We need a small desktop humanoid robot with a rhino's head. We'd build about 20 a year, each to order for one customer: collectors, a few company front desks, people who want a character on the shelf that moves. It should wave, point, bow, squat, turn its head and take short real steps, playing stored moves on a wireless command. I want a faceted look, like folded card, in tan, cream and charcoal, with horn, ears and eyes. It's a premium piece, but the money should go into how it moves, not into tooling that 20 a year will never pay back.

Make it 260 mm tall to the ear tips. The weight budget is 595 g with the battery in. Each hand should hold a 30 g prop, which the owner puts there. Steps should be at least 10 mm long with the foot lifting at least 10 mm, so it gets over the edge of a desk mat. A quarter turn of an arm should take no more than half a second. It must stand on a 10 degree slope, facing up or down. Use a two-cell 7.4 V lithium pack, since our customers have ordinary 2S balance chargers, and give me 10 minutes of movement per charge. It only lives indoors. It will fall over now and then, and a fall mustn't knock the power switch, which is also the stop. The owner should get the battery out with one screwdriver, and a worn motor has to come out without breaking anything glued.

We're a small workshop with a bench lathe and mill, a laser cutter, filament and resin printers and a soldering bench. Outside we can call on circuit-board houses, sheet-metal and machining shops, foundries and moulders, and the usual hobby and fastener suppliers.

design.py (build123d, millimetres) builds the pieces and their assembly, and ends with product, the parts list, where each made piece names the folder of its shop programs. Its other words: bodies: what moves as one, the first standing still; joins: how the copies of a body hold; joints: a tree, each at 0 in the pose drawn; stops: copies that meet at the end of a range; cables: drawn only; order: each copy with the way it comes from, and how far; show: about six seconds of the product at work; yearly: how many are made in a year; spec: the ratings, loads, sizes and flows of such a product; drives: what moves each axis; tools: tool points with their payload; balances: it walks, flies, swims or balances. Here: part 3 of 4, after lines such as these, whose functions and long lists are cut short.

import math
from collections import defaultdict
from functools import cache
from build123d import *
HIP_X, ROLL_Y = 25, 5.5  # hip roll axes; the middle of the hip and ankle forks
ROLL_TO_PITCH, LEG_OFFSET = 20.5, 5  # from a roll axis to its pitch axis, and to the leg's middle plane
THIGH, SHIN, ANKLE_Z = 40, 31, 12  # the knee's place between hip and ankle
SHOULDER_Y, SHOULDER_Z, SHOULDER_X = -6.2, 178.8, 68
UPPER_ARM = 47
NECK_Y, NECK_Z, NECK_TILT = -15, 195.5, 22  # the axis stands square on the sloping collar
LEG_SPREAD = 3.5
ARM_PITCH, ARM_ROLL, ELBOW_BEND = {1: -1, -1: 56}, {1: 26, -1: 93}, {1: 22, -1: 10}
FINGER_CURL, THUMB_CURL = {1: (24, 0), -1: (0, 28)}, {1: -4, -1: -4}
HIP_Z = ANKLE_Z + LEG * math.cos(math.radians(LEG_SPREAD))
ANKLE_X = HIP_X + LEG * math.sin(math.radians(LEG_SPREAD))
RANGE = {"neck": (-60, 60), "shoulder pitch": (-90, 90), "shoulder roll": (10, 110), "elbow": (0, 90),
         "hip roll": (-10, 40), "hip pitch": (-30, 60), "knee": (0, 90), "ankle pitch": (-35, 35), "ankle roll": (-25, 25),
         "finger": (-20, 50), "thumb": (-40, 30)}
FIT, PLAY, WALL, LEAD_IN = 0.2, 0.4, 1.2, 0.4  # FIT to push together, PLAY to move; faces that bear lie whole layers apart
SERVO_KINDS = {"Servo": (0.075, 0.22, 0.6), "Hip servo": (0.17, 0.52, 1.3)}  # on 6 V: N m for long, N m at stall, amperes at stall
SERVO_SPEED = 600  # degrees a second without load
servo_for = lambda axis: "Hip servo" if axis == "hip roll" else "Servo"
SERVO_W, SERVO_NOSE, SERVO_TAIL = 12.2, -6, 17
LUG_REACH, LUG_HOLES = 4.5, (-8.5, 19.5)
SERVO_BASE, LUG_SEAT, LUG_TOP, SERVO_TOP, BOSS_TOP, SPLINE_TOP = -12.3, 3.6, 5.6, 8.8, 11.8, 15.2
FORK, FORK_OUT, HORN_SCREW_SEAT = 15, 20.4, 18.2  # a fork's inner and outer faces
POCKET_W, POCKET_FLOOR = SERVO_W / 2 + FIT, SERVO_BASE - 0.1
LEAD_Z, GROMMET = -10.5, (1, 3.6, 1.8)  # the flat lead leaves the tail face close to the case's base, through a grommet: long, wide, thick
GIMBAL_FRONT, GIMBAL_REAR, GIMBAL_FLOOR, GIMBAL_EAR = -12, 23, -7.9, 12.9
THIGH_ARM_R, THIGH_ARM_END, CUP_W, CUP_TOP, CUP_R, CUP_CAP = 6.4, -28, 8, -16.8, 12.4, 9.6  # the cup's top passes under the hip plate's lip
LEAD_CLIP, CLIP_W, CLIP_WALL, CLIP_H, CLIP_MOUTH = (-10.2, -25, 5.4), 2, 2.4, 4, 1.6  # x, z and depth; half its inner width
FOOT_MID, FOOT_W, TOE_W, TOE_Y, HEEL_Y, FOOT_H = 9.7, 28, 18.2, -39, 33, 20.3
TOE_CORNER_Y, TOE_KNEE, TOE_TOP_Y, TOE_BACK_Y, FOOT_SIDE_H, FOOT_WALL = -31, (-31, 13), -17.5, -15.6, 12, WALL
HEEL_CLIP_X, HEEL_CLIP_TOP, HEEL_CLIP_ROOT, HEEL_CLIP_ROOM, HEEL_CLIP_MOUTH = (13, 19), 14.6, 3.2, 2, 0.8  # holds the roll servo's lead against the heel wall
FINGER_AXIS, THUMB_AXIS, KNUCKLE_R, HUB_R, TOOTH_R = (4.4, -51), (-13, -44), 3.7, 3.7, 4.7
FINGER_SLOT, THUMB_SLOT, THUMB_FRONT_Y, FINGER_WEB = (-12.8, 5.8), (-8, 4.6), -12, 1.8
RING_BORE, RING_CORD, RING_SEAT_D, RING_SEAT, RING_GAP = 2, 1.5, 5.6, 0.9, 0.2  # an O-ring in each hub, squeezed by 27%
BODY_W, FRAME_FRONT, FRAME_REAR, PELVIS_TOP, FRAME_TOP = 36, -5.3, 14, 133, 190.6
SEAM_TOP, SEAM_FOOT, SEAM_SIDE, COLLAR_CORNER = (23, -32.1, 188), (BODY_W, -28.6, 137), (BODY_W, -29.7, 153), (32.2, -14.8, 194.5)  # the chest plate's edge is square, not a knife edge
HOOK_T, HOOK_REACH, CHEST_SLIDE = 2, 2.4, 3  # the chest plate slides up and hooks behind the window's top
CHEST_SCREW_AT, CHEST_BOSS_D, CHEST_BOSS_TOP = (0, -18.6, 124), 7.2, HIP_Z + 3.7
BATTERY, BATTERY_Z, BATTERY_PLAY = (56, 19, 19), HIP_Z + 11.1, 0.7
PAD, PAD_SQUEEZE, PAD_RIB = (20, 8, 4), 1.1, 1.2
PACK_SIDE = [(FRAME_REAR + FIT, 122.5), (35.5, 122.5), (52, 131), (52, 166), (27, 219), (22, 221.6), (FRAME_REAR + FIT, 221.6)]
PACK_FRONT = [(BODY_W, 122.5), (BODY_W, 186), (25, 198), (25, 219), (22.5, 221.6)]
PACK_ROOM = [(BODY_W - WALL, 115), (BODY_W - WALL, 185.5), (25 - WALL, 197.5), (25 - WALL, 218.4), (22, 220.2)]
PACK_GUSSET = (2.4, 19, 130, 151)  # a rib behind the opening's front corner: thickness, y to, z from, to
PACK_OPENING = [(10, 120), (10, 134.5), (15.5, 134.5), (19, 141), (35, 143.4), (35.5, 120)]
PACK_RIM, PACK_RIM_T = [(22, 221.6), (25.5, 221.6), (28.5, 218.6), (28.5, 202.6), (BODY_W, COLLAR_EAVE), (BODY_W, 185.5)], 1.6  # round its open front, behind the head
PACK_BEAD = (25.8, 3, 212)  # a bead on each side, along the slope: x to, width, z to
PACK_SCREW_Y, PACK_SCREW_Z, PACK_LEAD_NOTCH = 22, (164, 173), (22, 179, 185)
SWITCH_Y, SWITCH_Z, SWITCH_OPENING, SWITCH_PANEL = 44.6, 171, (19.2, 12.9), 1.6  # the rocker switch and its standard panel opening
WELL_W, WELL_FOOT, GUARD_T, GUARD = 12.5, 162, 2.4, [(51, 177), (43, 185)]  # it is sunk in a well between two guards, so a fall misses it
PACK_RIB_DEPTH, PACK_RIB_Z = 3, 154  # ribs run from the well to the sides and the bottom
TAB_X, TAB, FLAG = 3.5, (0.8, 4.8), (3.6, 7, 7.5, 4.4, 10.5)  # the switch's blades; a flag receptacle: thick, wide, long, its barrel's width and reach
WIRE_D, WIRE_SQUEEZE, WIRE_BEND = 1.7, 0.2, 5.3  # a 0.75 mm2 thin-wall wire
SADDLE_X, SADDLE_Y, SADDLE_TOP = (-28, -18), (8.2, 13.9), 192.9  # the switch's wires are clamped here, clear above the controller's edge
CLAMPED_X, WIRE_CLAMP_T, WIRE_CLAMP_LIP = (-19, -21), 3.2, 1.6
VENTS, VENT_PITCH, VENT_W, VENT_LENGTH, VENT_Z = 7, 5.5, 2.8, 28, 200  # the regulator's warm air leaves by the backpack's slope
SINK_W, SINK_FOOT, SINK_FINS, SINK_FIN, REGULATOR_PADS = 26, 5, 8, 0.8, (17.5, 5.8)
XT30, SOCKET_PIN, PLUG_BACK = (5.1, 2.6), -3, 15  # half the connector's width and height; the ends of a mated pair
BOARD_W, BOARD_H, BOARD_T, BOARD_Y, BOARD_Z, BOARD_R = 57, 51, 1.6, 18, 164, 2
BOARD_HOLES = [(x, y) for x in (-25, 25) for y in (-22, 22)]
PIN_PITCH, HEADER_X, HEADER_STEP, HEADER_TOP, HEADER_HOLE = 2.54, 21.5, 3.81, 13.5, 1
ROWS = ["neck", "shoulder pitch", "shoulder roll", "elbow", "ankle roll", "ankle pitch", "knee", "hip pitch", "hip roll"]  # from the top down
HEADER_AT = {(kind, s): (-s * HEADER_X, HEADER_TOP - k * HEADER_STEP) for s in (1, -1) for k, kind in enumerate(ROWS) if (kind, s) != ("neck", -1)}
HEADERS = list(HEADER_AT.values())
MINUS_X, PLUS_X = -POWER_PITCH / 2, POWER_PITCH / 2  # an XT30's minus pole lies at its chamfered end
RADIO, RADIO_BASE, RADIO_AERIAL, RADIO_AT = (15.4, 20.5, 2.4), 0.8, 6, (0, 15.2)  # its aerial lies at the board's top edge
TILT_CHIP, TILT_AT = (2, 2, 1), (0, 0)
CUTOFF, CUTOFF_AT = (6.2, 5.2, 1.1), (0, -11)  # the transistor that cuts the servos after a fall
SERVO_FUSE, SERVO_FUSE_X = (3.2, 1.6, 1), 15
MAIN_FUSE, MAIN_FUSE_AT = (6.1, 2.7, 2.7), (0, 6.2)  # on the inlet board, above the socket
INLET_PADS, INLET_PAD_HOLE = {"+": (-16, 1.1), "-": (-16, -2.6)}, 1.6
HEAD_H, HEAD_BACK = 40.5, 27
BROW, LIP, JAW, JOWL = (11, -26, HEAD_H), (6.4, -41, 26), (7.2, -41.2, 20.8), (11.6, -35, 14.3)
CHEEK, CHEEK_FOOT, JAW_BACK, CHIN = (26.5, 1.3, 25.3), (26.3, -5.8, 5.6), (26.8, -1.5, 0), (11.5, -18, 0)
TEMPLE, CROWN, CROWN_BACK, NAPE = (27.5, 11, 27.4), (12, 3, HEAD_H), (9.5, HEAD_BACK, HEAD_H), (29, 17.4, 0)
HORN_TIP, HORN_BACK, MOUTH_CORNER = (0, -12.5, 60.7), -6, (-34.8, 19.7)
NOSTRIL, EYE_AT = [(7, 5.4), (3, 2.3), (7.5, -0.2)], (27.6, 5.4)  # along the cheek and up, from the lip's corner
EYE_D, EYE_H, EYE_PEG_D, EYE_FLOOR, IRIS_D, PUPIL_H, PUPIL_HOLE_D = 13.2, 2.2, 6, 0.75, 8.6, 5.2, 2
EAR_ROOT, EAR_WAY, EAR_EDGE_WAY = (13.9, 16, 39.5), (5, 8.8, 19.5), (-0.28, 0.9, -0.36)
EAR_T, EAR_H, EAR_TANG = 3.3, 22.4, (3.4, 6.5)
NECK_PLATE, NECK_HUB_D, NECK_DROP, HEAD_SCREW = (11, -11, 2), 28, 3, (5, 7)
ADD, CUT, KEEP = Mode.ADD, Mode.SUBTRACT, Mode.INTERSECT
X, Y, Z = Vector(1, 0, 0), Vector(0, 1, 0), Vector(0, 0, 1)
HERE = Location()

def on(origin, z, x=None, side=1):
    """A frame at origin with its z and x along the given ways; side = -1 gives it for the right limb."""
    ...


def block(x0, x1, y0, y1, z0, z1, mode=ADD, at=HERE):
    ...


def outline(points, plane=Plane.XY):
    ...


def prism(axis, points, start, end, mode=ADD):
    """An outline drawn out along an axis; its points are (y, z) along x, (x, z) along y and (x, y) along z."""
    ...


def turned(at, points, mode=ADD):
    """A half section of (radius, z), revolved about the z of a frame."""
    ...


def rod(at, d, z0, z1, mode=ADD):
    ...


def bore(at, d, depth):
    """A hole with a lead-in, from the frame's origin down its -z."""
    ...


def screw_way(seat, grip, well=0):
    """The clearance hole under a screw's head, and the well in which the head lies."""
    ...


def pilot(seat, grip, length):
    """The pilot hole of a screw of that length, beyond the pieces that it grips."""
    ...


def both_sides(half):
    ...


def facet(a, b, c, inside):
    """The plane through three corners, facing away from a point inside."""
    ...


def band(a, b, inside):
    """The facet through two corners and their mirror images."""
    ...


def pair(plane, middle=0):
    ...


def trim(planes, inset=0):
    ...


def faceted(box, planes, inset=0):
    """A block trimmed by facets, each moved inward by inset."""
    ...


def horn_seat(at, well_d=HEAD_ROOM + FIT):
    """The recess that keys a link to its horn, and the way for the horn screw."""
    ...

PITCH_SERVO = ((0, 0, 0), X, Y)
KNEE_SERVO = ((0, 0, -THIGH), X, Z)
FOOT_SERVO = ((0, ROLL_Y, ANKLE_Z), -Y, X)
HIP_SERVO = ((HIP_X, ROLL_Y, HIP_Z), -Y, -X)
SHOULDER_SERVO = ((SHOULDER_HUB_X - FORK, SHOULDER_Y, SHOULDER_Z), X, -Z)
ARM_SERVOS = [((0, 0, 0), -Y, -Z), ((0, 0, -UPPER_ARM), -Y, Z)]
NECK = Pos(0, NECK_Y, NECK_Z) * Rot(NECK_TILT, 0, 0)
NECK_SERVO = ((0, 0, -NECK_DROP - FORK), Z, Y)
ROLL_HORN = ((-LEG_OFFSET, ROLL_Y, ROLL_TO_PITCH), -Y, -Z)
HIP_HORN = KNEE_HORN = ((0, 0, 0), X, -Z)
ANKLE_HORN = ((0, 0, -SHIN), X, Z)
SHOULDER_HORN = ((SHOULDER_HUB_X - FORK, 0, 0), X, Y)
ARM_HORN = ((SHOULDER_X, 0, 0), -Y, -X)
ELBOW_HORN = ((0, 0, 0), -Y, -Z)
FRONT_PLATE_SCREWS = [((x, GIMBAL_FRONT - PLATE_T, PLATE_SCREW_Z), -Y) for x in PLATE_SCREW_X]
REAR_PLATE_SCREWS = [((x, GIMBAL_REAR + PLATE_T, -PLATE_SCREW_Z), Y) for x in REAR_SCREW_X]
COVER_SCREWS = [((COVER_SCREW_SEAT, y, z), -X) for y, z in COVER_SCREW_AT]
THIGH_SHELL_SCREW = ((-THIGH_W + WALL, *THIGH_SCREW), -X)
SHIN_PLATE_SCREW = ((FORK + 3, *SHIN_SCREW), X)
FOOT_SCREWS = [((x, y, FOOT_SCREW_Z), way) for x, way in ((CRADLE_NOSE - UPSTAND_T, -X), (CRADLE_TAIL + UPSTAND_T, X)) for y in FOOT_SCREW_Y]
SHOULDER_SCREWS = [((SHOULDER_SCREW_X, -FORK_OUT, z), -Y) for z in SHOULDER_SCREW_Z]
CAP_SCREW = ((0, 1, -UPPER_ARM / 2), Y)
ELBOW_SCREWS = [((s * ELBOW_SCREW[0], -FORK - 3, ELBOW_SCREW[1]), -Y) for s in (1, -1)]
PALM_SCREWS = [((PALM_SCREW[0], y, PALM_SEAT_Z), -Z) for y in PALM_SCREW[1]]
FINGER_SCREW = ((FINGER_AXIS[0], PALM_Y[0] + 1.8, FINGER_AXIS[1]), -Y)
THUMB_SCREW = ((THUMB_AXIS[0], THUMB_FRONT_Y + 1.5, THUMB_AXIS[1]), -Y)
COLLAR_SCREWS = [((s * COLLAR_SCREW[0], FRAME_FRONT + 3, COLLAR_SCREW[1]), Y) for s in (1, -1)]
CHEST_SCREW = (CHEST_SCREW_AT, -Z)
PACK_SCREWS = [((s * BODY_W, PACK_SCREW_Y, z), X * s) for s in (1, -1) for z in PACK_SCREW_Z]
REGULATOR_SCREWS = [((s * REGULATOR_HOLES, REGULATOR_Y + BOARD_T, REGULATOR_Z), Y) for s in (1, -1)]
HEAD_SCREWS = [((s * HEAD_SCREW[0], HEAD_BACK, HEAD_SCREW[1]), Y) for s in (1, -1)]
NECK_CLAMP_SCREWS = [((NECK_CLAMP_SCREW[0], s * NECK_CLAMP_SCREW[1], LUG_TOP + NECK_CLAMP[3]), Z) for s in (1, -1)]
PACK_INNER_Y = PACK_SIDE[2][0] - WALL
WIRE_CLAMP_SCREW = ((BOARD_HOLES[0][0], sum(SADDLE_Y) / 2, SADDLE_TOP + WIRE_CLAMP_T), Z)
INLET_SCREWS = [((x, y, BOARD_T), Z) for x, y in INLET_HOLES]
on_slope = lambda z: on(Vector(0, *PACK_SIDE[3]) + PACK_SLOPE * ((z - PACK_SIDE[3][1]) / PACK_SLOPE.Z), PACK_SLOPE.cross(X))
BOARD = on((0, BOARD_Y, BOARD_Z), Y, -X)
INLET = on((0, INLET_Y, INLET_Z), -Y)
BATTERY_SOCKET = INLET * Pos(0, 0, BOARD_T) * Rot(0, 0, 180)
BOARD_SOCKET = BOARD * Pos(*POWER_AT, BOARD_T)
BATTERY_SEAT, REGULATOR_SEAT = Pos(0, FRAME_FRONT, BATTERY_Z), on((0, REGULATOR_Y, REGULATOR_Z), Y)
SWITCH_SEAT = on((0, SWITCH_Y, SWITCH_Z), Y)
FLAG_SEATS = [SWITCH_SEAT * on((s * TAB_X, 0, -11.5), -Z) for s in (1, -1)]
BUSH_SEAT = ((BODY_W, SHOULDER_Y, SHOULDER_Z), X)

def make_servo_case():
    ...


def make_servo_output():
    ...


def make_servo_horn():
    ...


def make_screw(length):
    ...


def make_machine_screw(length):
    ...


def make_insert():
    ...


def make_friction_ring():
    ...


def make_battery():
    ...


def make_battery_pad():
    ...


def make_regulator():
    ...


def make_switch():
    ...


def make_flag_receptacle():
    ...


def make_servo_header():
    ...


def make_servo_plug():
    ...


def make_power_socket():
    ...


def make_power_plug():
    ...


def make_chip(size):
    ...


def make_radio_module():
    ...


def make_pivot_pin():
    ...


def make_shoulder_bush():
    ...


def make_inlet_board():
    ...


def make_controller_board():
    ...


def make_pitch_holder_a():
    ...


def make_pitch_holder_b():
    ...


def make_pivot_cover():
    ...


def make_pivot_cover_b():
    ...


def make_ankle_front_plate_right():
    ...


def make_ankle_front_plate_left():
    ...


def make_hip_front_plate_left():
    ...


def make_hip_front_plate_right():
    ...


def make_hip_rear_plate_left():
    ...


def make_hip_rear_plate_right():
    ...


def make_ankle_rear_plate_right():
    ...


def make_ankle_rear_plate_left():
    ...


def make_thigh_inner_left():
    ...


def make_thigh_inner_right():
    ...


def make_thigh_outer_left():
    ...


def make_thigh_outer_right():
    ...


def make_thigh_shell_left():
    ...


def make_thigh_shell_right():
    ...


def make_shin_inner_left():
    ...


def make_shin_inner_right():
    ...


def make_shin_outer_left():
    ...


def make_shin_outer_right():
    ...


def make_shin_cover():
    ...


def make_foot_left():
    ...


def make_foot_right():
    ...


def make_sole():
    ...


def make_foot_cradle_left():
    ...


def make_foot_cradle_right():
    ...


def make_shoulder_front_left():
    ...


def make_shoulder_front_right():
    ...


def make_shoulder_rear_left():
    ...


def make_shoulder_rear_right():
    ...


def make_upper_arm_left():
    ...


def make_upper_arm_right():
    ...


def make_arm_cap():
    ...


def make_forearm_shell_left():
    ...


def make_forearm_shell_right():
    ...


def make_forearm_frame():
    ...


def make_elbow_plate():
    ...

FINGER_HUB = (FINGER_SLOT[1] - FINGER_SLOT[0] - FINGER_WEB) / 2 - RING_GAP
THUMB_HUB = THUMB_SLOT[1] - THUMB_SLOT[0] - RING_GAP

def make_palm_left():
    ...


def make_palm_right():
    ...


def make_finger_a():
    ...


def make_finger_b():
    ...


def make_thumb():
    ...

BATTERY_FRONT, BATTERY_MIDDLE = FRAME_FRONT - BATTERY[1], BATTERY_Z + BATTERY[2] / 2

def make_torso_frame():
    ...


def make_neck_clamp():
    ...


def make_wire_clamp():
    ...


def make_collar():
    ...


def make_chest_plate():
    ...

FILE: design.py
def make_backpack():
    inside = (0, 30, 170)
    back = [band((0, *a), (0, *b), inside) for a, b in zip(PACK_SIDE[1:-1], PACK_SIDE[2:])]
    y, z0, z1 = PACK_LEAD_NOTCH
    front, (back_y, back_foot), crease = PACK_SIDE[0][0], PACK_SIDE[2], PACK_SIDE[3]
    sill, panel, cheek = WELL_FOOT - (back_y - SWITCH_Y), SWITCH_Y - SWITCH_PANEL, WELL_W + GUARD_T
    with BuildPart() as hollow:
        prism("y", both_sides(PACK_ROOM), 10, 60)
        trim(back[:-1], WALL)
    with BuildPart() as pack:
        prism("x", PACK_SIDE, -BODY_W, BODY_W)
        prism("y", both_sides(PACK_FRONT), 10, 60, KEEP)
        add(hollow.part, mode=CUT)
        thick, rear, low, high = PACK_GUSSET
        for s in (1, -1):
            block(s * (BODY_W - WALL - thick), s * BODY_W, PACK_SIDE[0][0], rear, low, high)
        prism("x", PACK_OPENING, -40, 40, CUT)
        block(-40, 40, 10, y, z0, z1, CUT)
        reach, width, end = PACK_BEAD
        slope_y = lambda z: on_slope(z).position.Y
        for s in (1, -1):
            prism("y", [(s * x, z) for x, z in PACK_ROOM[1:] + PACK_RIM], front, front + PACK_RIM_T)
            foot = PACK_ROOM[2][1] - 1
            prism("x", [(slope_y(foot), foot), (slope_y(end), end), (slope_y(end) - width, end), (slope_y(foot) - width, foot)], s * PACK_FRONT[2][0], s * reach)
        # the switch's well, its guards and its ribs
        prism("x", [(back_y, sill - 2), crease, *GUARD, (panel, WELL_FOOT - 0.4)], -cheek, cheek)
        rib = PACK_INNER_Y - PACK_RIB_DEPTH
        for s in (1, -1):
            prism("x", [(PACK_INNER_Y, back_foot), (PACK_INNER_Y, WELL_FOOT), (rib, WELL_FOOT), (rib, back_foot - 1.5)], s * WELL_W, s * (WELL_W + WALL))
        prism("x", [(PACK_INNER_Y, PACK_RIB_Z), (rib, PACK_RIB_Z), (rib, PACK_RIB_Z + 0.6), (PACK_INNER_Y, PACK_RIB_Z + 0.6 + PACK_RIB_DEPTH)], -BODY_W, BODY_W)
        prism("x", [(back_y, sill), (back_y, VENT_Z), (SWITCH_Y, VENT_Z), (SWITCH_Y, WELL_FOOT)], -WELL_W, WELL_W, CUT)
        w, h = (size / 2 for size in SWITCH_OPENING)
        block(-w, w, -h, h, -SWITCH_PANEL, 0, CUT, SWITCH_SEAT)
        with BuildSketch(Plane(on_slope(VENT_Z))) as vents:
            with GridLocations(VENT_PITCH, 0, VENTS, 1):
                SlotOverall(VENT_LENGTH, VENT_W, rotation=90)
        extrude(vents.sketch, amount=-WALL - 0.5, mode=CUT)
        for seat in PACK_SCREWS:
            screw_way(on(*seat), WALL)
    return pack.part


# ================================================================ head
SKULL = (0, 0, 20)
CHEEK_FACET = facet(LIP, BROW, CHEEK, SKULL)
UPRIGHT = Vector(0, math.sin(math.radians(NECK_TILT)), math.cos(math.radians(NECK_TILT)))
CHEEK_WAY = UPRIGHT.cross(CHEEK_FACET.z_dir).normalized()
cheek_spot = lambda along, up: Vector(LIP) + CHEEK_WAY * along + CHEEK_FACET.z_dir.cross(CHEEK_WAY) * up
EYE = (cheek_spot(*EYE_AT), CHEEK_FACET.z_dir, CHEEK_WAY)
EAR = (EAR_ROOT, EAR_WAY, EAR_EDGE_WAY)


def horn_section(z, inset, share):
    """The horn's section, a share of the way from its root to its blunt tip, less a wall."""
    w, front, back = (root + (tip - root) * share for root, tip in ((BROW[0], 0.6), (BROW[1], HORN_TIP[1] - 0.6), (HORN_BACK, HORN_TIP[1] + 0.6)))
    return outline(both_sides([(w - inset, front + inset), (w - inset, back - inset)]), Plane.XY.offset(z))


def make_head():
    sides = [CHEEK_FACET, facet(JOWL, CHEEK_FOOT, JAW_BACK, SKULL), facet(CHEEK, CHEEK_FOOT, NAPE, SKULL), facet(TEMPLE, NAPE, CROWN_BACK, SKULL)]
    shared = [band(BROW, LIP, SKULL), band(JAW, CHIN, SKULL), *[p for side in sides for p in pair(side)]]
    skins = [shared + pair(facet(CHEEK, CROWN, corner, SKULL)) for corner in (BROW, TEMPLE)]  # snout and skull meet in a hollow crease
    corner, (plate_w, plate_front, _) = Vector(0, *MOUTH_CORNER), NECK_PLATE
    past = lambda p: tuple(corner + (Vector(0, p[1], p[2]) - corner) * 3)[1:]
    with BuildPart() as hollow:
        for skin in skins:
            add(faceted((-35, 35, MOUTH_CORNER[0] + 5, HEAD_BACK - WALL, WALL, HEAD_H - WALL), skin, WALL))
        loft([horn_section(HEAD_H - WALL, 2.2, 0), horn_section(HORN_TIP[2] - 8, 2.2, 0.6)], ruled=True)
        for s in (1, -1):  # sockets for the ears
            block(-EAR_TANG[0] - 1.8, EAR_TANG[0] + 1.8, -EAR_T / 2 - 1.8, EAR_T / 2 + 1.8, -EAR_TANG[1] - 1.5, 3, CUT, on(*EAR, s))
    with BuildPart() as head:
        for skin in skins:
            add(faceted((-35, 35, -50, HEAD_BACK, 0, HEAD_H), skin))
        loft([horn_section(HEAD_H, 0, 0), horn_section(HORN_TIP[2] - 0.5, 0, 1)], ruled=True)
        add(hollow.part, mode=CUT)
        prism("x", [MOUTH_CORNER, past(LIP), past(JAW)], -20, 20, CUT)
        block(-plate_w - FIT, plate_w + FIT, plate_front - FIT, HEAD_BACK - WALL, 0, WALL + 1, CUT)
        for s in (1, -1):
            nostril = [Vector(s * p.X, p.Y, p.Z) for p in (cheek_spot(*spot) for spot in NOSTRIL)]
            eye = on(*EYE, s)
            extrude(Face(Wire.make_polygon(nostril)), amount=1.6, dir=Plane(eye).z_dir, both=True, mode=CUT)
            bore(eye, EYE_PEG_D + FIT, WALL + 0.5)
            block(-EAR_TANG[0] - FIT, EAR_TANG[0] + FIT, -EAR_T / 2 - FIT, EAR_T / 2 + FIT, -EAR_TANG[1], 8, CUT, on(*EAR, s))
        for seat in HEAD_SCREWS:
            screw_way(on(*seat), WALL)
    return head.part


@cache
def make_ear():
    w, depth = EAR_TANG
    with BuildPart() as ear:
        with BuildSketch(Plane.XZ):
            with BuildLine():
                Polyline((-w, 3.5), (-w, -depth), (w, -depth), (w, 4.5))
                ThreePointArc((w, 4.5), (4.6, 13), (2.6, EAR_H - 0.8))
                ThreePointArc((2.6, EAR_H - 0.8), (1.2, EAR_H), (-0.4, EAR_H - 0.5))
                ThreePointArc((-0.4, EAR_H - 0.5), (-5.4, 13), (-w, 3.5))
            make_face()
        extrude(amount=EAR_T / 2, both=True)
    return ear.part


@cache
def make_eye():
    r, peg, iris = EYE_D / 2, EYE_PEG_D / 2, IRIS_D / 2
    with BuildPart() as eye:
        turned(HERE, [(0, -WALL), (peg - 0.3, -WALL), (peg, 0.3 - WALL), (peg, 0), (r, 0), (r, EYE_H - 1), (r - 1.2, EYE_H), (iris + 0.4, EYE_H), (iris, EYE_H - 0.4), (iris, EYE_FLOOR), (0, EYE_FLOOR)])
        with BuildSketch(Plane.XY.offset(EYE_FLOOR)) as bar:  # the pupil, a bar across the iris
            Circle(iris)
            Rectangle(EYE_D, PUPIL_H, mode=KEEP)
            Circle(PUPIL_HOLE_D / 2, mode=CUT)
        extrude(bar.sketch, amount=EYE_H - 0.4 - EYE_FLOOR)
    return eye.part


def make_neck_plate():
    (w, front, t), back = NECK_PLATE, HEAD_BACK - WALL
    with BuildPart() as plate:
        block(-w, w, front, back, 0, t)
        prism("x", [(back, t), (back, HEAD_SCREW[1] + 3.5), (back - 6, HEAD_SCREW[1] + 3.5), (back - 9, t)], -w + 2, w - 2)
        rod(HERE, NECK_HUB_D, -NECK_DROP, 0)
        horn_seat(on(*NECK_SERVO))
        for seat in HEAD_SCREWS:
            pilot(on(*seat), WALL, 6)
    return plate.part


# ================================================================ where each copy sits, and how it gets there
PLACES, BODIES, LINKS = defaultdict(list), defaultdict(list, torso=[]), {"torso": HERE, "head": NECK}
JOINTS, DRIVES, STOPS, JOINS, SERVOS = [], [], [], [], {}
HAND = {1: "left", -1: "right"}
spot = lambda at, p=(0, 0, 0): [round(v, 3) for v in (at * Pos(Vector(p))).position]
way_of = lambda at, way=Z: [round(v, 5) for v in (at * Pos(Vector(way))).position - at.position]


def place(piece, body, at):
    PLACES[piece].append(at)
    BODIES[body].append(name := f"{piece}-{len(PLACES[piece])}")
    return name


def put(copies, at, way=Z, travel=30):
    return {"put": [copies] if isinstance(copies, str) else copies, "from": way_of(at, way), "travel": travel}


def group(name, first, *steps):
    return {"group": name, "steps": [{"put": [first]}, *steps]}


def screws(length, body, link, seats, side=1):
    """Places thread-forming screws, and gives a step for each."""
    frames = [link * on(*seat, side=side) for seat in seats]
    return [put(place(f"Screw 2x{length}", body, at), at, travel=length + 4) for at in frames]


class Servo:
    """One driven joint: the servo in one link, its horn in the other, and the steps that fit them."""

    def __init__(self, kind, side, parent, child, case_body, case, horn, axis, pose=0):
        self.name, self.body, self.at, self.horn_at = f"{HAND.get(side, '')} {kind}".strip(), case_body, case, horn
        self.horn_body = child if case_body == parent else parent
        self.case, self.output = place(f"{servo_for(kind)} case", case_body, case), place(f"{servo_for(kind)} output", self.horn_body, horn)
        rated, peak, _ = SERVO_KINDS[servo_for(kind)]
        SERVOS[self.name] = self
        JOINTS.append({"name": self.name, "type": "hinge", "on": parent, "moves": child, "at": spot(case), "axis": way_of(LINKS[parent], axis), "range": [end - pose for end in RANGE[kind]]})
        DRIVES.append({"joint": self.name, "by": [self.case, self.output], "rated": rated, "peak": peak, "speed": SERVO_SPEED, "brake": False})

    def pin(self, slot=0):
        name = place("Pivot pin", self.body, self.at * on((0, 0, POCKET_FLOOR), -Z))
        return {"put": [name], "path": [way_of(self.at, Z * 7), way_of(self.at, Y * slot * 16)]} if slot else put(name, self.at)

    def unit(self, way=Z):
        return put([self.case, self.output], self.at, way)

    def lug_screws(self, length=8, seat=LUG_TOP, holes=LUG_HOLES):
        return screws(length, self.body, self.at, [((x, 0, seat), Z) for x in holes])

    def nose_screw(self):
        return self.lug_screws(holes=LUG_HOLES[:1])

    def horn(self):
        return put(place("Servo horn", self.horn_body, self.horn_at), self.horn_at, travel=6)

    def horn_screw(self):
        return put(place("Horn screw", self.horn_body, self.horn_at * Pos(0, 0, HORN_SCREW_SEAT)), self.horn_at, travel=12)


def gimbal(body, link, hand, servo):
    """The holder with its pitch servo and rear plate, built aside."""
    letter, cover = ("A", "Pivot cover") if hand > 0 else ("B", "Pivot cover B")
    side, kind = body.split()
    return group(f"{body} gimbal", place(f"Pitch holder {letter}", body, link),
                 servo.unit(Y * hand), *servo.lug_screws(16, GIMBAL_EAR),
                 group(f"{body} cover", place(cover, body, link), servo.pin()), put(f"@{body} cover", link, -X * hand, 10),
                 *screws(8, body, link, COVER_SCREWS, hand), servo.horn(),
                 put(place(f"{kind.capitalize()} rear plate {side}", body, link), link, Y, 10), *screws(8, body, link, REAR_PLATE_SCREWS, hand))


def front_plate(body, link, hand, servo):
    name = f"{body.split()[1].capitalize()} front plate {body.split()[0]}"
    return [put(place(name, body, link), link, -Y, 12), *screws(8, body, link, FRONT_PLATE_SCREWS, hand), servo.horn_screw()]

def leg(s):
    """Gives the steps that seat the hip roll servo in the frame, and those that build the leg and hang it on."""
    n = HAND[s]
    hip, thigh, shin, ankle, foot = (f"{n} {link}" for link in ("hip", "thigh", "shin", "ankle", "foot"))
    LINKS[hip] = LINKS[thigh] = top = Pos(s * HIP_X, 0, HIP_Z) * Rot(0, -s * LEG_SPREAD, 0) * Pos(s * LEG_OFFSET, 0, -ROLL_TO_PITCH)
    LINKS[shin] = knee_at = top * Pos(0, 0, -THIGH)
    LINKS[ankle] = low = knee_at * Pos(0, 0, -SHIN)
    LINKS[foot] = ground = Pos(s * ANKLE_X, 0, 0)
    over, out = low * Rot(0, 180, 0), X * s  # the ankle gimbal is the other side's hip gimbal, turned over
    hip_roll = Servo("hip roll", s, "torso", hip, "torso", on(*HIP_SERVO, s), top * on(*ROLL_HORN, s), -Y * s, LEG_SPREAD)
    JOINTS[-1]["after"] = {f"{HAND[-s]} hip roll": 15, f"{n} shoulder roll": 90 - ARM_ROLL[s]}  # for the whole swing, the other leg and the hand make way
    hip_pitch = Servo("hip pitch", s, hip, thigh, hip, top * on(*PITCH_SERVO, s), top * on(*HIP_HORN, s), -X)
    knee = Servo("knee", s, thigh, shin, thigh, top * on(*KNEE_SERVO, s), knee_at * on(*KNEE_HORN, s), X)
    ankle_pitch = Servo("ankle pitch", s, shin, ankle, ankle, over * on(*PITCH_SERVO, -s), knee_at * on(*ANKLE_HORN, s), -X)
    ankle_roll = Servo("ankle roll", s, ankle, foot, foot, ground * on(*FOOT_SERVO, s), over * on(*ROLL_HORN, -s), Y * s, LEG_SPREAD)
    inner, outer = place(f"Shin inner {n}", shin, knee_at), place(f"Shin outer {n}", shin, knee_at)
    cover, shoe, sole = place("Shin cover", shin, knee_at), place(f"Foot {n}", foot, ground), place("Sole", foot, ground * Pos(s * FOOT_MID, 0, 0))
    JOINS.extend([[cover, inner, "snap"], [cover, outer, "snap"], [sole, shoe, "glue"]])
    build = group(f"{n} leg", inner,
                  group(f"{thigh} frame", place(f"Thigh inner {n}", thigh, top), knee.pin(), knee.unit(Y * s),
                        gimbal(hip, top, s, hip_pitch), put(f"@{hip} gimbal", top, out),
                        put(place(f"Thigh outer {n}", thigh, top), top, out), *knee.lug_screws(12, CUP_CAP), hip_pitch.horn_screw(), knee.horn()),
                  put(f"@{thigh} frame", top, out, 45),
                  gimbal(ankle, over, -s, ankle_pitch), put(f"@{ankle} gimbal", top, out, 45),
                  put(outer, top, out, 10), *screws(8, shin, knee_at, [SHIN_PLATE_SCREW], s), knee.horn_screw(), ankle_pitch.horn_screw(),
                  group(f"{foot} cradle", place(f"Foot cradle {n}", foot, ground), ankle_roll.pin(s), ankle_roll.unit(Y * s), *ankle_roll.lug_screws(12, CUP_CAP), ankle_roll.horn()),
                  put(f"@{foot} cradle", top, -Y, 45), *front_plate(ankle, over, -s, ankle_roll),
                  put(shoe, ground, -Z), *screws(6, foot, ground, FOOT_SCREWS, s), put(sole, ground, -Z, 5),
                  put(cover, top, -Y, 25),
                  put(place(f"Thigh shell {n}", thigh, top), top, -Y, 45), *screws(8, thigh, top, [THIGH_SHELL_SCREW], s))
    seat = [hip_roll.pin(s), hip_roll.unit(Y * s), *hip_roll.lug_screws(12, ROLL_Y - FRAME_FRONT), hip_roll.horn()]
    return seat, [build, put(f"@{n} leg", HERE, Y, 70), *front_plate(hip, top, s, hip_roll)]


def digit_joint(kind, name, piece, palm, parent, at, curl, hub, face):
    """A digit that is posed by hand: the ring in its hub holds it, its tooth stops it. Gives the steps that lay the ring in its seat and push the digit into the palm."""
    copy, ends = place(piece, name, at * Rot(0, curl, 0)), [end - curl for end in RANGE[kind]]
    seat = at * on((0, face * (hub + RING_GAP - RING_SEAT) / 2, 0), Y * face)
    ring = place("Friction ring", name, seat)
    JOINTS.append({"name": name, "type": "hinge", "on": parent, "moves": name, "at": spot(at), "axis": way_of(at, Y), "range": ends, "holds_by": [ring, palm]})
    STOPS.extend({"joint": name, "at": end, "between": [copy, palm]} for end in ends)
    return [group(name, copy, put(ring, seat, travel=5)), put(f"@{name}", at, -Z, 15)]


def hand(s, body, link):
    """Gives the palm's copy, and the steps that hinge the digits to it."""
    n, palm, steps = HAND[s], place(f"Palm {HAND[s]}", body, link), []
    knuckle = lambda axis, y, back: link * on((axis[0], y, axis[1]), Z, X * back, s)
    for row, way, curl in zip(("front", "rear"), (-1, 1), FINGER_CURL[s]):
        at = knuckle(FINGER_AXIS, sum(FINGER_SLOT) / 2 + way * (FINGER_HUB + FINGER_WEB) / 2, 1)
        steps += digit_joint("finger", f"{n} {row} finger", "Finger A" if way * s < 0 else "Finger B", palm, body, at, curl, FINGER_HUB, way * s)
    steps += digit_joint("thumb", f"{n} thumb", "Thumb", palm, body, knuckle(THUMB_AXIS, (sum(THUMB_SLOT) + s * RING_GAP) / 2, -1), THUMB_CURL[s], THUMB_HUB, 1)
    return palm, [*steps, *screws(25, body, link, [FINGER_SCREW], s), *screws(20, body, link, [THUMB_SCREW], s)]


def arm(s):
    """Gives the steps that seat the shoulder pitch servo in the frame, and those that build the arm and hang it on."""
    n = HAND[s]
    shoulder, upper, fore = (f"{n} {link}" for link in ("shoulder", "upper arm", "forearm"))
    LINKS[shoulder] = fork = Pos(0, SHOULDER_Y, SHOULDER_Z) * Rot(-ARM_PITCH[s], 0, 0)
    LINKS[upper] = top = fork * Pos(s * SHOULDER_X, 0, 0) * Rot(0, -s * ARM_ROLL[s], 0)
    LINKS[fore] = low = top * Pos(0, 0, -UPPER_ARM) * Rot(0, s * ELBOW_BEND[s], 0)
    pitch = Servo("shoulder pitch", s, "torso", shoulder, "torso", on(*SHOULDER_SERVO, s), fork * on(*SHOULDER_HORN, s), -X, ARM_PITCH[s])
    roll = Servo("shoulder roll", s, shoulder, upper, upper, top * on(*ARM_SERVOS[0], s), fork * on(*ARM_HORN, s), -Y * s, ARM_ROLL[s])
    JOINTS[-1]["after"] = {f"{n} elbow": -ELBOW_BEND[s]}  # the arm comes right down only when straight
    elbow = Servo("elbow", s, upper, fore, upper, top * on(*ARM_SERVOS[1], s), low * on(*ELBOW_HORN, s), Y * s, ELBOW_BEND[s])
    JOINTS[-1]["after"] = {roll.name: 90 - ARM_ROLL[s]}  # the arm is raised before the elbow bends fully, or the hand meets the thigh
    frame, shell = place("Forearm frame", fore, low), place(f"Forearm shell {n}", fore, low)
    JOINS.append([shell, frame, "snap"])
    palm, digits = hand(s, fore, low)
    build = group(f"{n} arm", place(f"Upper arm {n}", upper, top),
                  *[step for servo in (roll, elbow) for step in (servo.pin(), servo.unit(), *servo.nose_screw(), servo.horn())],
                  put(place("Arm cap", upper, top), top, -Y, 12), *screws(12, upper, top, [CAP_SCREW], s),
                  put(frame, low, Y, 40), put(place("Elbow plate", fore, low), low, -Y, 10), *screws(8, fore, low, ELBOW_SCREWS, s), elbow.horn_screw(),
                  put(shell, low, -Z, 50), put(palm, low, -Z, 10), *screws(12, fore, low, PALM_SCREWS, s), *digits)
    seat = on(*BUSH_SEAT, side=s)
    hang = [put(place("Shoulder bush", "torso", seat), seat, travel=10), pitch.horn(), put(place(f"Shoulder rear {n}", shoulder, fork), fork, X * s, 10), pitch.horn_screw(), build, put(f"@{n} arm", fork, -Y, 50),
            put(place(f"Shoulder front {n}", shoulder, fork), fork, -Y, 25), *screws(25, shoulder, fork, SHOULDER_SCREWS, s), roll.horn_screw()]
    return [pitch.unit(-Y * s), *pitch.lug_screws()], hang


def controller():
    """The board with its sockets soldered in, and the plugs on them."""
    board, face = place("Controller board", "torso", BOARD), BOARD * Pos(0, 0, BOARD_T)
    headers = [place("Servo header", "torso", face * Pos(*at)) for at in HEADERS]
    plugs = [place("Servo plug", "torso", face * Pos(*at, 2.5)) for at in HEADERS]
    socket, plug = (place(piece, "torso", BOARD_SOCKET) for piece in ("Power socket", "Power plug"))
    chips = [place(piece, "torso", face * Pos(*at)) for piece, at in (("Radio module", RADIO_AT), ("Tilt sensor", TILT_AT), ("Power transistor", CUTOFF_AT))]
    chips += [place(f"{servo_for(kind)} fuse", "torso", face * Pos(math.copysign(SERVO_FUSE_X, x), y)) for (kind, _), (x, y) in HEADER_AT.items()]
    JOINS.extend([copy, board, "solder"] for copy in (*headers, *chips, socket))
    JOINS.extend([a, b, "press"] for a, b in zip((*plugs, plug), (*headers, socket)))  # sprung contacts hold the plugs, and fingers pull them
    return [group("controller", board, put([*headers, *chips, socket], BOARD, travel=10)), put("@controller", BOARD, travel=20),
            *screws(6, "torso", face, [((x, y, 0), Z) for x, y in BOARD_HOLES]), put([*plugs, plug], BOARD, travel=15)]


def robot():
    """Places every copy, and gives the order of assembly."""
    torso = lambda piece, at=HERE: place(piece, "torso", at)
    frame, legs, arms = torso("Torso frame"), [leg(s) for s in HAND], [arm(s) for s in HAND]
    neck = Servo("neck", 0, "torso", "head", "torso", NECK * on(*NECK_SERVO), NECK * on(*NECK_SERVO), Vector(way_of(NECK)))
    chest, pad = torso("Chest plate"), torso("Battery pad", Pos(0, BATTERY_FRONT + PAD_SQUEEZE, BATTERY_MIDDLE))
    inlet, socket, plug = torso("Inlet board", INLET), torso("Power socket", BATTERY_SOCKET), torso("Power plug", BATTERY_SOCKET)
    main_fuse = torso("Main fuse", INLET * Pos(*MAIN_FUSE_AT, BOARD_T))
    insert = torso("Insert", on((*CHEST_SCREW_AT[:2], CHEST_BOSS_TOP), -Z))
    down_the_seam = (Vector(SEAM_FOOT) - Vector(SEAM_FOOT[0], *SEAM_TOP[1:])).normalized()
    pack, switch = torso("Backpack"), torso("Switch", SWITCH_SEAT)
    flags = [torso("Flag receptacle", at) for at in FLAG_SEATS]
    head = place("Head", "head", NECK)
    ears, eyes = ([(place(piece, "head", at), at) for at in (NECK * on(*where, s) for s in HAND)] for piece, where in (("Ear", EAR), ("Eye", EYE)))
    JOINS.extend([[pad, chest, "glue"], [socket, inlet, "solder"], [main_fuse, inlet, "solder"], [insert, frame, "press"], *[[copy, head, "glue"] for copy, _ in ears + eyes]])
    JOINS.extend([[plug, socket, "press"], *[[flag, switch, "press"] for flag in flags]])  # sprung contacts hold them, and fingers pull them
    JOINS.append([switch, pack, "snap"])
    # The loom (inlet board, regulator, plug and two receptacles) is soldered on the bench, and its inlet board is passed forward through the beam before the shoulder servos go in.
    return [{"put": [frame]}, put(insert, HERE, -Z, 12), *[step for seat, _ in legs + arms for step in seat],
            neck.unit(), *neck.nose_screw(), put(torso("Neck clamp", neck.at), neck.at, travel=10), *screws(8, "torso", neck.at, NECK_CLAMP_SCREWS),
            group("inlet", inlet, put([socket, main_fuse], INLET, travel=10)), put("@inlet", INLET, travel=15), *screws(8, "torso", INLET, INLET_SCREWS),
            put(torso("Regulator", REGULATOR_SEAT), HERE, Y), *screws(6, "torso", HERE, REGULATOR_SCREWS),
            put(torso("Wire clamp"), HERE, travel=10), *screws(8, "torso", HERE, [WIRE_CLAMP_SCREW]),
            *[step for _, hang in legs for step in hang], *controller(),
            put(torso("Collar"), HERE, -Y, 60), *screws(8, "torso", HERE, COLLAR_SCREWS),
            *[step for _, hang in arms for step in hang],
            neck.horn(), put(place("Neck plate", "head", NECK), NECK, travel=10), neck.horn_screw(),
            group("head", head, *[put(copy, at, travel=10) for copy, at in ears + eyes]), put("@head", NECK, travel=20), *screws(6, "head", NECK, HEAD_SCREWS),
            group("backpack", pack, put(switch, HERE, Y, 25), put(flags, HERE, -Y, 10)),
            put("@backpack", HERE, Y, 40), *screws(6, "torso", HERE, PACK_SCREWS),
            put(torso("Battery", BATTERY_SEAT), HERE, -Y, 40), put(plug, HERE, -Y, 30), group("chest", chest, put(pad, HERE, Y, 20)),
            {"put": ["@chest"], "path": [way_of(HERE, down_the_seam * CHEST_SLIDE), way_of(HERE, -Y * 30)]}, put(torso("Chest screw", on(*CHEST_SCREW)), HERE, -Z, 12)]


ORDER = robot()

LEAD_D, LANE = 1, 1.5  # a core of a flat servo lead; the pitch of stacked leads
CORES = {1: "#4a2616", 0: "#a82a18", -1: "#d0701c"}  # ground, 6 V and pulse
SERVO_PADS, SERVO_PAD_PITCH, LEAD_ROOT = (9, 0, LEAD_Z), 3.5, (SERVO_TAIL + GROMMET[0], 0, LEAD_Z)
PLUG_Y, PLUG_BEND = BOARD_Y + BOARD_T + 16.5, 5
# Ways of the left side's leads, from the servo's grommet on, as (link, x, y, z).
HEEL_CLIP_WAY = (HEEL_Y - FOOT_WALL - HEEL_CLIP_ROOM / 2, 9.2)
OWN_WAY = {
    "ankle roll": [("foot", 24.5, 16.8, 12.6), ("foot", 29, 23.5, 11.5), ("foot", 25.5, 29.7, 10), *[("foot", x, *HEEL_CLIP_WAY) for x in HEEL_CLIP_X[::-1]], ("foot", 7, 30.5, 10.5),
                   ("ankle", -4.5, 30.4, -11)],  # round the heel, and up behind the rear plate from the roll axis: no gap closes on it there
    "ankle pitch": [("ankle", -9.5, 21.5, -3), ("ankle", -12.5, 21, -9.5), ("ankle", -17.5, 22.5, -8.5), ("ankle", -14, 28, 0)],
    "knee": [("thigh", -10.5, 2, -16.5), ("thigh", -10.5, 10, -14.5)],
    "hip pitch": [("hip", -9.5, 22, 4), ("hip", -12.5, 21.5, 10)],
    "hip roll": [("torso", 3, 16, 127), ("torso", 3, 17.5, 133), ("torso", 7.5, 21, 136), ("torso", 18.5, 33, 133.5)],
    "elbow": [("upper arm", 1.5, 13.5, -24.5), ("upper arm", 7.5, 21, -17.5)],
    "shoulder roll": [("upper arm", -1.5, 13, -22.5), ("upper arm", -1, 20.5, -22.5), ("upper arm", 5, 20.5, -13)],
    "shoulder pitch": [("torso", 12.5, -1.5, 155), ("torso", 12.5, 6.5, 158), ("torso", 13, 12, 166), ("torso", 13.5, 13.5, 184.5), ("torso", 15.5, 18.5, 191.5), ("torso", 13, 30, 188.5), ("torso", 12, 38.5, 182), ("torso", 16.5, 41.5, 177.5)],
    "neck": [("torso", 3, 15.5, 179), ("torso", 9, 15.5, 185.5), ("torso", 11.5, 17, 189.5), ("torso", 12.5, 22.5, 192.5), ("torso", 11.5, 32, 190.5), ("torso", 13, 38.5, 186), ("torso", 17.5, 40.5, 180.5)],
}
SHIN_WAY = [("ankle", 0.5, 29.5, 4), ("ankle", -2.5, 38.5, 21), ("thigh", -9, 14.5, -33.5), ("thigh", LEAD_CLIP[0], 10.5, LEAD_CLIP[1] - 3), ("thigh", LEAD_CLIP[0], 9.5, LEAD_CLIP[1] + 3)]  # they hang in a free bow behind the knee
HIP_WAY = [("hip", -15, 25, -14), ("hip", -17.5, 24.5, -1.5), ("hip", -20.5, 24, 10)]  # a second bow under the hip gives the slack for a straight leg kicked forward
CROTCH_WAY = [("torso", 8, 23.5, 121), ("torso", 10, 28, 126), ("torso", 22.5, 36, 131.5)]
SHOULDER_WAY = {
    1: [("upper arm", 1, 23, -6.5), ("shoulder", 65.5, 28.5, -1.5), ("torso", 54.5, 29.5, 177.5), ("torso", 43.5, 20, 182), ("torso", 34, 17.5, 182)],
    -1: [("upper arm", 3, 23, -4.5), ("shoulder", 61.5, 24.5, 5), ("torso", 52, 16.5, 167.5), ("torso", 42.5, 19, 177.5), ("torso", 35, 18.5, 183.5)],
}
LAST_TURN = {
    "shoulder roll": [("torso", 30.5, 30.5, 176), ("torso", 26, 38.5, 181.5), ("torso", 23, 43.5, 176)],
    "elbow": [("torso", 26.5, 29, 181.5), ("torso", 32.5, 36, 177), ("torso", 28.5, 47, 168.5)],
}
LEG_LEADS, ARM_LEADS = ROWS[:3:-1], ROWS[2:4]
# Each terminal of the supply, as (its part's frame, its place on that part, the way in which the wire leaves it).
plug_pole = lambda at, x: (at, (x, 0, PLUG_BACK), Z)
regulator_post = lambda end, row: (REGULATOR_SEAT, (end * REGULATOR_PADS[0], row * REGULATOR_PADS[1], BOARD_T + 2), Z)
flag_barrel = lambda at: (at, (0, FLAG[4], FLAG[2] - FLAG[3] / 2), Y)
TERMINALS = {
    "battery +": (BATTERY_SEAT, (-20, -13, BATTERY[2]), Z), "battery -": (BATTERY_SEAT, (-24, -13, BATTERY[2]), Z),
    "battery plug +": plug_pole(BATTERY_SOCKET, PLUS_X), "battery plug -": plug_pole(BATTERY_SOCKET, MINUS_X),
    "inlet +": (INLET, (*INLET_PADS["+"], 0), -Z), "inlet -": (INLET, (*INLET_PADS["-"], 0), -Z),
    "switch in": flag_barrel(FLAG_SEATS[0]), "switch out": flag_barrel(FLAG_SEATS[1]),
    "regulator in +": regulator_post(-1, -1), "regulator in -": regulator_post(-1, 1),
    "regulator out +": regulator_post(1, -1), "regulator out -": regulator_post(1, 1),
    "board plug +": plug_pole(BOARD_SOCKET, PLUS_X), "board plug -": plug_pole(BOARD_SOCKET, MINUS_X),
}
# The wires between them, by points of the torso. All pass beside the heat sink; the switch's two have a loop behind their clamp, so that the backpack can be drawn back and unplugged.
CLAMPED_Z = SADDLE_TOP + (WIRE_D - WIRE_SQUEEZE) / 2
bend_to_clamp = [(SADDLE_Y[0] - WIRE_BEND * math.sin(a), CLAMPED_Z - WIRE_BEND * (1 - math.cos(a))) for a in (math.pi / 2, math.pi / 4, 0)]
clamped = lambda k: [(CLAMPED_X[k], y, z) for y, z in (*bend_to_clamp, (SADDLE_Y[1], CLAMPED_Z))]
POWER_WAYS = [
    ("red", "battery +", [(-19.5, -21, 160), (-18, -27, 162), (-13, -33, 159.5), (-8, -34.5, 159.5), (-4, -32.8, 159.5)], "battery plug +"),
    ("black", "battery -", [(-22.5, -19, 160.5), (-16.5, -23, 166.5), (-9, -31, 166), (-2.5, -34.5, 162), (1, -33, 160)], "battery plug -"),
    ("red", "inlet +", [(-16, -4, 159.5), (-16.5, 3.5, 163), (-17.5, 7, 172), (-18.5, 5, 183), *clamped(0), (-17, 21.5, 196.5), (-10, 24.5, 207), (0.5, 25, 211), (7, 27, 203.5), (4.5, 28, 190.5)], "switch in"),
    ("red", "switch out", [(-3, 28, 190), (-4, 28, 204), (-12, 28, 209), (-20.5, 26.5, 203), (-21.5, 20.5, 195.5), *clamped(1)[::-1], (-21, 5, 183), (-20.5, 9, 172), (-19.5, 11.5, 157.5), (-18, 9, 152)], "regulator in +"),
    ("black", "inlet -", [(-16, 4, 156.5), (-16.5, 13, 150), (-17, 12, 142)], "regulator in -"),
    ("red", "regulator out +", [(18, 10.5, 147.5), (18.5, 14.5, 138), (14.5, 22.5, 131.5), (6, 31.5, 129), (0.5, 41, 133), (-2, 41, 140)], "board plug +"),
    ("black", "regulator out -", [(17, 11, 137.5), (14, 20, 134), (11, 28.5, 131.5), (8, 40, 132.5), (4, 41.5, 139)], "board plug -"),
]


def headings(spots, first, last):
    """A cable's direction at each of its points: midway between the stretches before and after, and as given at its ends."""
    runs = [(b - a).normalized() for a, b in zip(spots, spots[1:])]
    return [first, *[(a + b).normalized() for a, b in zip(runs, runs[1:])], last]


def cable(d, colour, bodies, spots, ways):
    return {"d": d, "finish": f"{colour} rubber", "through": [[body, spot(HERE, p), way_of(HERE, way)] for body, p, way in zip(bodies, spots, ways)]}


def lead_way(kind, s):
    """The points from a servo to its plug; leads that share a way lie one behind another."""
    row_z, way = BOARD_Z + HEADER_AT[kind, s][1], list(OWN_WAY[kind])
    if kind in LEG_LEADS:
        lane = LEG_LEADS.index(kind)
        for first, shared in ((3, SHIN_WAY), (2, HIP_WAY), (1, CROTCH_WAY)):
            way += [(link, x, y + (lane - first) * LANE, z) for link, x, y, z in shared if lane >= first]
        bend = PLUG_BEND + lane * LANE
        way.append(("torso", HEADER_X, PLUG_Y + bend, row_z - bend))
    if kind in ARM_LEADS:
        lane = ARM_LEADS.index(kind)
        way += [(link, x, y + lane * LANE, z) for link, x, y, z in SHOULDER_WAY[s]] + LAST_TURN[kind]
    return [*way, ("torso", HEADER_X, PLUG_Y, row_z)]


def servo_lead(kind, s):
    """The three cores of a flat lead, from the driver's pads through the grommet to the plug's pins."""
    servo, way = SERVOS[kind if kind == "neck" else f"{HAND[s]} {kind}"], lead_way(kind, s)
    along, row = Vector(way_of(servo.at, X)), Vector(way_of(servo.at, Y))
    bodies = [link if link == "torso" else f"{HAND[s]} {link}" for link, *_ in way]
    spots = [Vector(spot(servo.at, LEAD_ROOT)), *[Vector(spot(LINKS[body], (s * x, y, z))) for body, (_, x, y, z) in zip(bodies, way)]]
    ways, flat, widths = headings(spots, along, -Y), X * s, [X * (s * PIN_PITCH)]
    for ahead in ways[-2:0:-1]:  # the lead lies crosswise wherever it can, and twists no more than it must
        flat += X * math.copysign(0.5, flat.X)
        flat = (flat - ahead * flat.dot(ahead)).normalized()
        widths.insert(0, flat * LEAD_D)
    row *= math.copysign(1, row.dot(flat) - row.dot(ways[1]) * flat.dot(along))
    bodies, spots, ways = [servo.body, servo.body, *bodies], [Vector(spot(servo.at, SERVO_PADS)), *spots], [along, *ways]
    widths = [row * SERVO_PAD_PITCH, row * LEAD_D, *widths]
    return [cable(LEAD_D, colour, bodies, [p + width * k for p, width in zip(spots, widths)], ways) for k, colour in CORES.items()]


def power_wire(colour, start, way, end):
    (first, out), (last, back) = ((Vector(spot(at, p)), Vector(way_of(at, leaves))) for at, p, leaves in (TERMINALS[start], TERMINALS[end]))
    spots = [first, *map(Vector, way), last]
    ways = [Y * math.copysign(1, ahead.Y) if p.Z == CLAMPED_Z else ahead for p, ahead in zip(spots, headings(spots, out, -back))]  # straight through the clamp
    return cable(WIRE_D, colour, ["torso"] * len(spots), spots, ways)


CABLES = [*[core for key in HEADER_AT for core in servo_lead(*key)], *[power_wire(*wire) for wire in POWER_WAYS]]


STAND_STOOP = 1  # it stands a little forward, over the middle of its soles, and so on a slope of 16 degrees either way
EDGE_DRAW = 0.12  # a leg swings in by this share of its foot's roll, so that the sole's edge doesn't slide


def stance(s=1, lean=0, tilt=0, bend=(0, 0), step=(0, 0), edge=0, stoop=0):
    """Leg angles that keep the soles level; each pair is for the standing leg s, then the other. lean slants the legs and tilt the trunk, both toward s;
    bend shortens a leg, step swings it forward, stoop tips all forward; edge rolls the other foot onto its inner edge, where it still reaches the floor."""
    angles = {}
    for side, bent, swing, rolled in zip((s, -s), bend, step, (0, edge)):
        drawn_in = rolled * EDGE_DRAW
        values = {"hip roll": side * s * (tilt - lean) - drawn_in, "hip pitch": bent + swing, "knee": 2 * bent, "ankle pitch": bent - swing + stoop, "ankle roll": -side * s * lean - drawn_in - rolled}
        angles.update({f"{HAND[side]} {kind}": round(value, 1) for kind, value in values.items()})
    return angles


def reach(s, pitch, roll, elbow):
    """Arm angles, given from the hanging arm."""
    return {f"{HAND[s]} shoulder pitch": pitch - ARM_PITCH[s], f"{HAND[s]} shoulder roll": roll - ARM_ROLL[s], f"{HAND[s]} elbow": elbow - ELBOW_BEND[s]}


def counterpoise(s):
    """One arm out over the standing foot, and the other before the chest."""
    return {**reach(s, 0, 100, 0), **reach(-s, 75, 15, 80)}


# The mass centre comes to 3 mm from the standing ankle before the other foot lifts, by 16 mm; a step is 12 mm.
# At 760 g, held on one leg, the hip roll servo bears 0.15 N m (0.165 with 30 g in the far hand), and hip pitch, knee and ankle 0.055 at most (0.065 with both hands laden).
SHOW = [
    {"move": {"neck": -45, **reach(-1, 85, 80, 75)}, "seconds": 0.5},
    {"move": reach(-1, 85, 100, 10), "seconds": 0.4},
    {"move": {"neck": 35, **reach(-1, 85, 80, 75), **reach(1, 20, 95, 10)}, "seconds": 0.6},
    {"move": {"neck": 0, **reach(1, 80, 25, 40), **reach(-1, 80, 25, 40), **stance(bend=(30, 30))}, "seconds": 0.7},
    {"move": {**counterpoise(-1), **stance(-1, 10, 0, (20, 12), (-1, 0))}, "seconds": 0.7},
    {"move": stance(-1, 13, 11, (20, 0), (-1, 1), 28), "seconds": 0.5},
    {"move": stance(-1, 12, 14, (12, 16), (0, 6)), "seconds": 0.4},
    {"move": stance(-1, 13.5, 10, (20, 0), (0, 12), 31), "seconds": 0.4},
    {"move": stance(-1, 9, 0, (20, 6), (0, 12)), "seconds": 0.4},
    {"move": {**counterpoise(1), **stance(1, 9, 0, (20, 10), (-3, -11))}, "seconds": 0.7},
    {"move": stance(1, 13, 11, (20, 0), (-3, -10), 33), "seconds": 0.5},
    {"move": stance(1, 12, 14, (12, 16), (0, -2)), "seconds": 0.4},
    {"move": stance(1, 13, 11, (20, 0), (-1, 1), 28), "seconds": 0.4},
    {"move": stance(1, 10, 0, (20, 12), (-1, 0)), "seconds": 0.4},
    {"move": {**{joint: 0 for s in HAND for joint in reach(s, 0, 0, 0)}, **stance(stoop=STAND_STOOP)}, "seconds": 0.7},
]

if __name__ == "__main__":
    assembly = Compound(children=[
        PLACES["Head"][0] * make_head(),  # Head-1
        *[at * make_ear() for at in PLACES["Ear"]],  # Ear
        *[at * make_eye() for at in PLACES["Eye"]],  # Eye
        PLACES["Neck plate"][0] * make_neck_plate(),  # Neck plate-1
        PLACES["Torso frame"][0] * make_torso_frame(),  # Torso frame-1
        PLACES["Neck clamp"][0] * make_neck_clamp(),  # Neck clamp-1
        PLACES["Wire clamp"][0] * make_wire_clamp(),  # Wire clamp-1
        PLACES["Collar"][0] * make_collar(),  # Collar-1
        PLACES["Chest plate"][0] * make_chest_plate(),  # Chest plate-1
        PLACES["Backpack"][0] * make_backpack(),  # Backpack-1
        PLACES["Shoulder front left"][0] * make_shoulder_front_left(),  # Shoulder front left-1
        PLACES["Shoulder front right"][0] * make_shoulder_front_right(),  # Shoulder front right-1
        PLACES["Shoulder rear left"][0] * make_shoulder_rear_left(),  # Shoulder rear left-1
        PLACES["Shoulder rear right"][0] * make_shoulder_rear_right(),  # Shoulder rear right-1
        PLACES["Upper arm left"][0] * make_upper_arm_left(),  # Upper arm left-1
        PLACES["Upper arm right"][0] * make_upper_arm_right(),  # Upper arm right-1
        *[at * make_arm_cap() for at in PLACES["Arm cap"]],  # Arm cap
        *[at * make_forearm_frame() for at in PLACES["Forearm frame"]],  # Forearm frame
        *[at * make_elbow_plate() for at in PLACES["Elbow plate"]],  # Elbow plate
        PLACES["Forearm shell left"][0] * make_forearm_shell_left(),  # Forearm shell left-1
        PLACES["Forearm shell right"][0] * make_forearm_shell_right(),  # Forearm shell right-1
        PLACES["Palm left"][0] * make_palm_left(),  # Palm left-1
        PLACES["Palm right"][0] * make_palm_right(),  # Palm right-1
        *[at * make_finger_a() for at in PLACES["Finger A"]],  # Finger A
        *[at * make_finger_b() for at in PLACES["Finger B"]],  # Finger B
        *[at * make_thumb() for at in PLACES["Thumb"]],  # Thumb
        *[at * make_pitch_holder_a() for at in PLACES["Pitch holder A"]],  # Pitch holder A
        *[at * make_pitch_holder_b() for at in PLACES["Pitch holder B"]],  # Pitch holder B
        *[at * make_pivot_cover() for at in PLACES["Pivot cover"]],  # Pivot cover
        *[at * make_pivot_cover_b() for at in PLACES["Pivot cover B"]],  # Pivot cover B
        PLACES["Hip front plate left"][0] * make_hip_front_plate_left(),  # Hip front plate left-1
        PLACES["Ankle front plate right"][0] * make_ankle_front_plate_right(),  # Ankle front plate right-1
        PLACES["Hip front plate right"][0] * make_hip_front_plate_right(),  # Hip front plate right-1
        PLACES["Ankle front plate left"][0] * make_ankle_front_plate_left(),  # Ankle front plate left-1
        PLACES["Hip rear plate left"][0] * make_hip_rear_plate_left(),  # Hip rear plate left-1
        PLACES["Hip rear plate right"][0] * make_hip_rear_plate_right(),  # Hip rear plate right-1
        PLACES["Ankle rear plate left"][0] * make_ankle_rear_plate_left(),  # Ankle rear plate left-1
        PLACES["Ankle rear plate right"][0] * make_ankle_rear_plate_right(),  # Ankle rear plate right-1
        PLACES["Thigh inner left"][0] * make_thigh_inner_left(),  # Thigh inner left-1
        PLACES["Thigh inner right"][0] * make_thigh_inner_right(),  # Thigh inner right-1
        PLACES["Thigh outer left"][0] * make_thigh_outer_left(),  # Thigh outer left-1
        PLACES["Thigh outer right"][0] * make_thigh_outer_right(),  # Thigh outer right-1
        PLACES["Thigh shell left"][0] * make_thigh_shell_left(),  # Thigh shell left-1
        PLACES["Thigh shell right"][0] * make_thigh_shell_right(),  # Thigh shell right-1
        PLACES["Shin inner left"][0] * make_shin_inner_left(),  # Shin inner left-1
        PLACES["Shin inner right"][0] * make_shin_inner_right(),  # Shin inner right-1
        PLACES["Shin outer left"][0] * make_shin_outer_left(),  # Shin outer left-1
        PLACES["Shin outer right"][0] * make_shin_outer_right(),  # Shin outer right-1
        *[at * make_shin_cover() for at in PLACES["Shin cover"]],  # Shin cover
        PLACES["Foot left"][0] * make_foot_left(),  # Foot left-1
        PLACES["Foot right"][0] * make_foot_right(),  # Foot right-1
        PLACES["Foot cradle left"][0] * make_foot_cradle_left(),  # Foot cradle left-1
        PLACES["Foot cradle right"][0] * make_foot_cradle_right(),  # Foot cradle right-1
        *[at * make_sole() for at in PLACES["Sole"]],  # Sole
        *[at * make_pivot_pin() for at in PLACES["Pivot pin"]],  # Pivot pin
        *[at * make_shoulder_bush() for at in PLACES["Shoulder bush"]],  # Shoulder bush
        PLACES["Inlet board"][0] * make_inlet_board(),  # Inlet board-1
        PLACES["Controller board"][0] * make_controller_board(),  # Controller board-1
        *[at * make_servo_case() for at in PLACES["Servo case"]],  # Servo case
        *[at * make_servo_output() for at in PLACES["Servo output"]],  # Servo output
        *[at * make_servo_case() for at in PLACES["Hip servo case"]],  # Hip servo case
        *[at * make_servo_output() for at in PLACES["Hip servo output"]],  # Hip servo output
        *[at * make_servo_horn() for at in PLACES["Servo horn"]],  # Servo horn
        *[at * make_machine_screw(6) for at in PLACES["Horn screw"]],  # Horn screw
        PLACES["Chest screw"][0] * make_machine_screw(8),  # Chest screw-1
        PLACES["Insert"][0] * make_insert(),  # Insert-1
        *[at * make_screw(16) for at in PLACES["Screw 2x16"]],  # Screw 2x16
        *[at * make_screw(8) for at in PLACES["Screw 2x8"]],  # Screw 2x8
        *[at * make_screw(12) for at in PLACES["Screw 2x12"]],  # Screw 2x12
        *[at * make_screw(6) for at in PLACES["Screw 2x6"]],  # Screw 2x6
        *[at * make_screw(25) for at in PLACES["Screw 2x25"]],  # Screw 2x25
        *[at * make_screw(20) for at in PLACES["Screw 2x20"]],  # Screw 2x20
        *[at * make_friction_ring() for at in PLACES["Friction ring"]],  # Friction ring
        PLACES["Battery"][0] * make_battery(),  # Battery-1
        PLACES["Battery pad"][0] * make_battery_pad(),  # Battery pad-1
        PLACES["Regulator"][0] * make_regulator(),  # Regulator-1
        PLACES["Switch"][0] * make_switch(),  # Switch-1
        *[at * make_flag_receptacle() for at in PLACES["Flag receptacle"]],  # Flag receptacle
        *[at * make_servo_header() for at in PLACES["Servo header"]],  # Servo header
        *[at * make_servo_plug() for at in PLACES["Servo plug"]],  # Servo plug
        *[at * make_power_socket() for at in PLACES["Power socket"]],  # Power socket
        *[at * make_power_plug() for at in PLACES["Power plug"]],  # Power plug
        PLACES["Radio module"][0] * make_radio_module(),  # Radio module-1
        PLACES["Tilt sensor"][0] * make_chip(TILT_CHIP),  # Tilt sensor-1
        PLACES["Power transistor"][0] * make_chip(CUTOFF),  # Power transistor-1
        *[at * make_chip(SERVO_FUSE) for at in PLACES["Servo fuse"]],  # Servo fuse
        *[at * make_chip(SERVO_FUSE) for at in PLACES["Hip servo fuse"]],  # Hip servo fuse
        PLACES["Main fuse"][0] * make_chip(MAIN_FUSE),  # Main fuse-1
    ])

TAN, CREAM, CHARCOAL, BLACK = "#b8935f plastic", "#e9dabb plastic", "#353941 plastic", "#1c1d1f plastic"
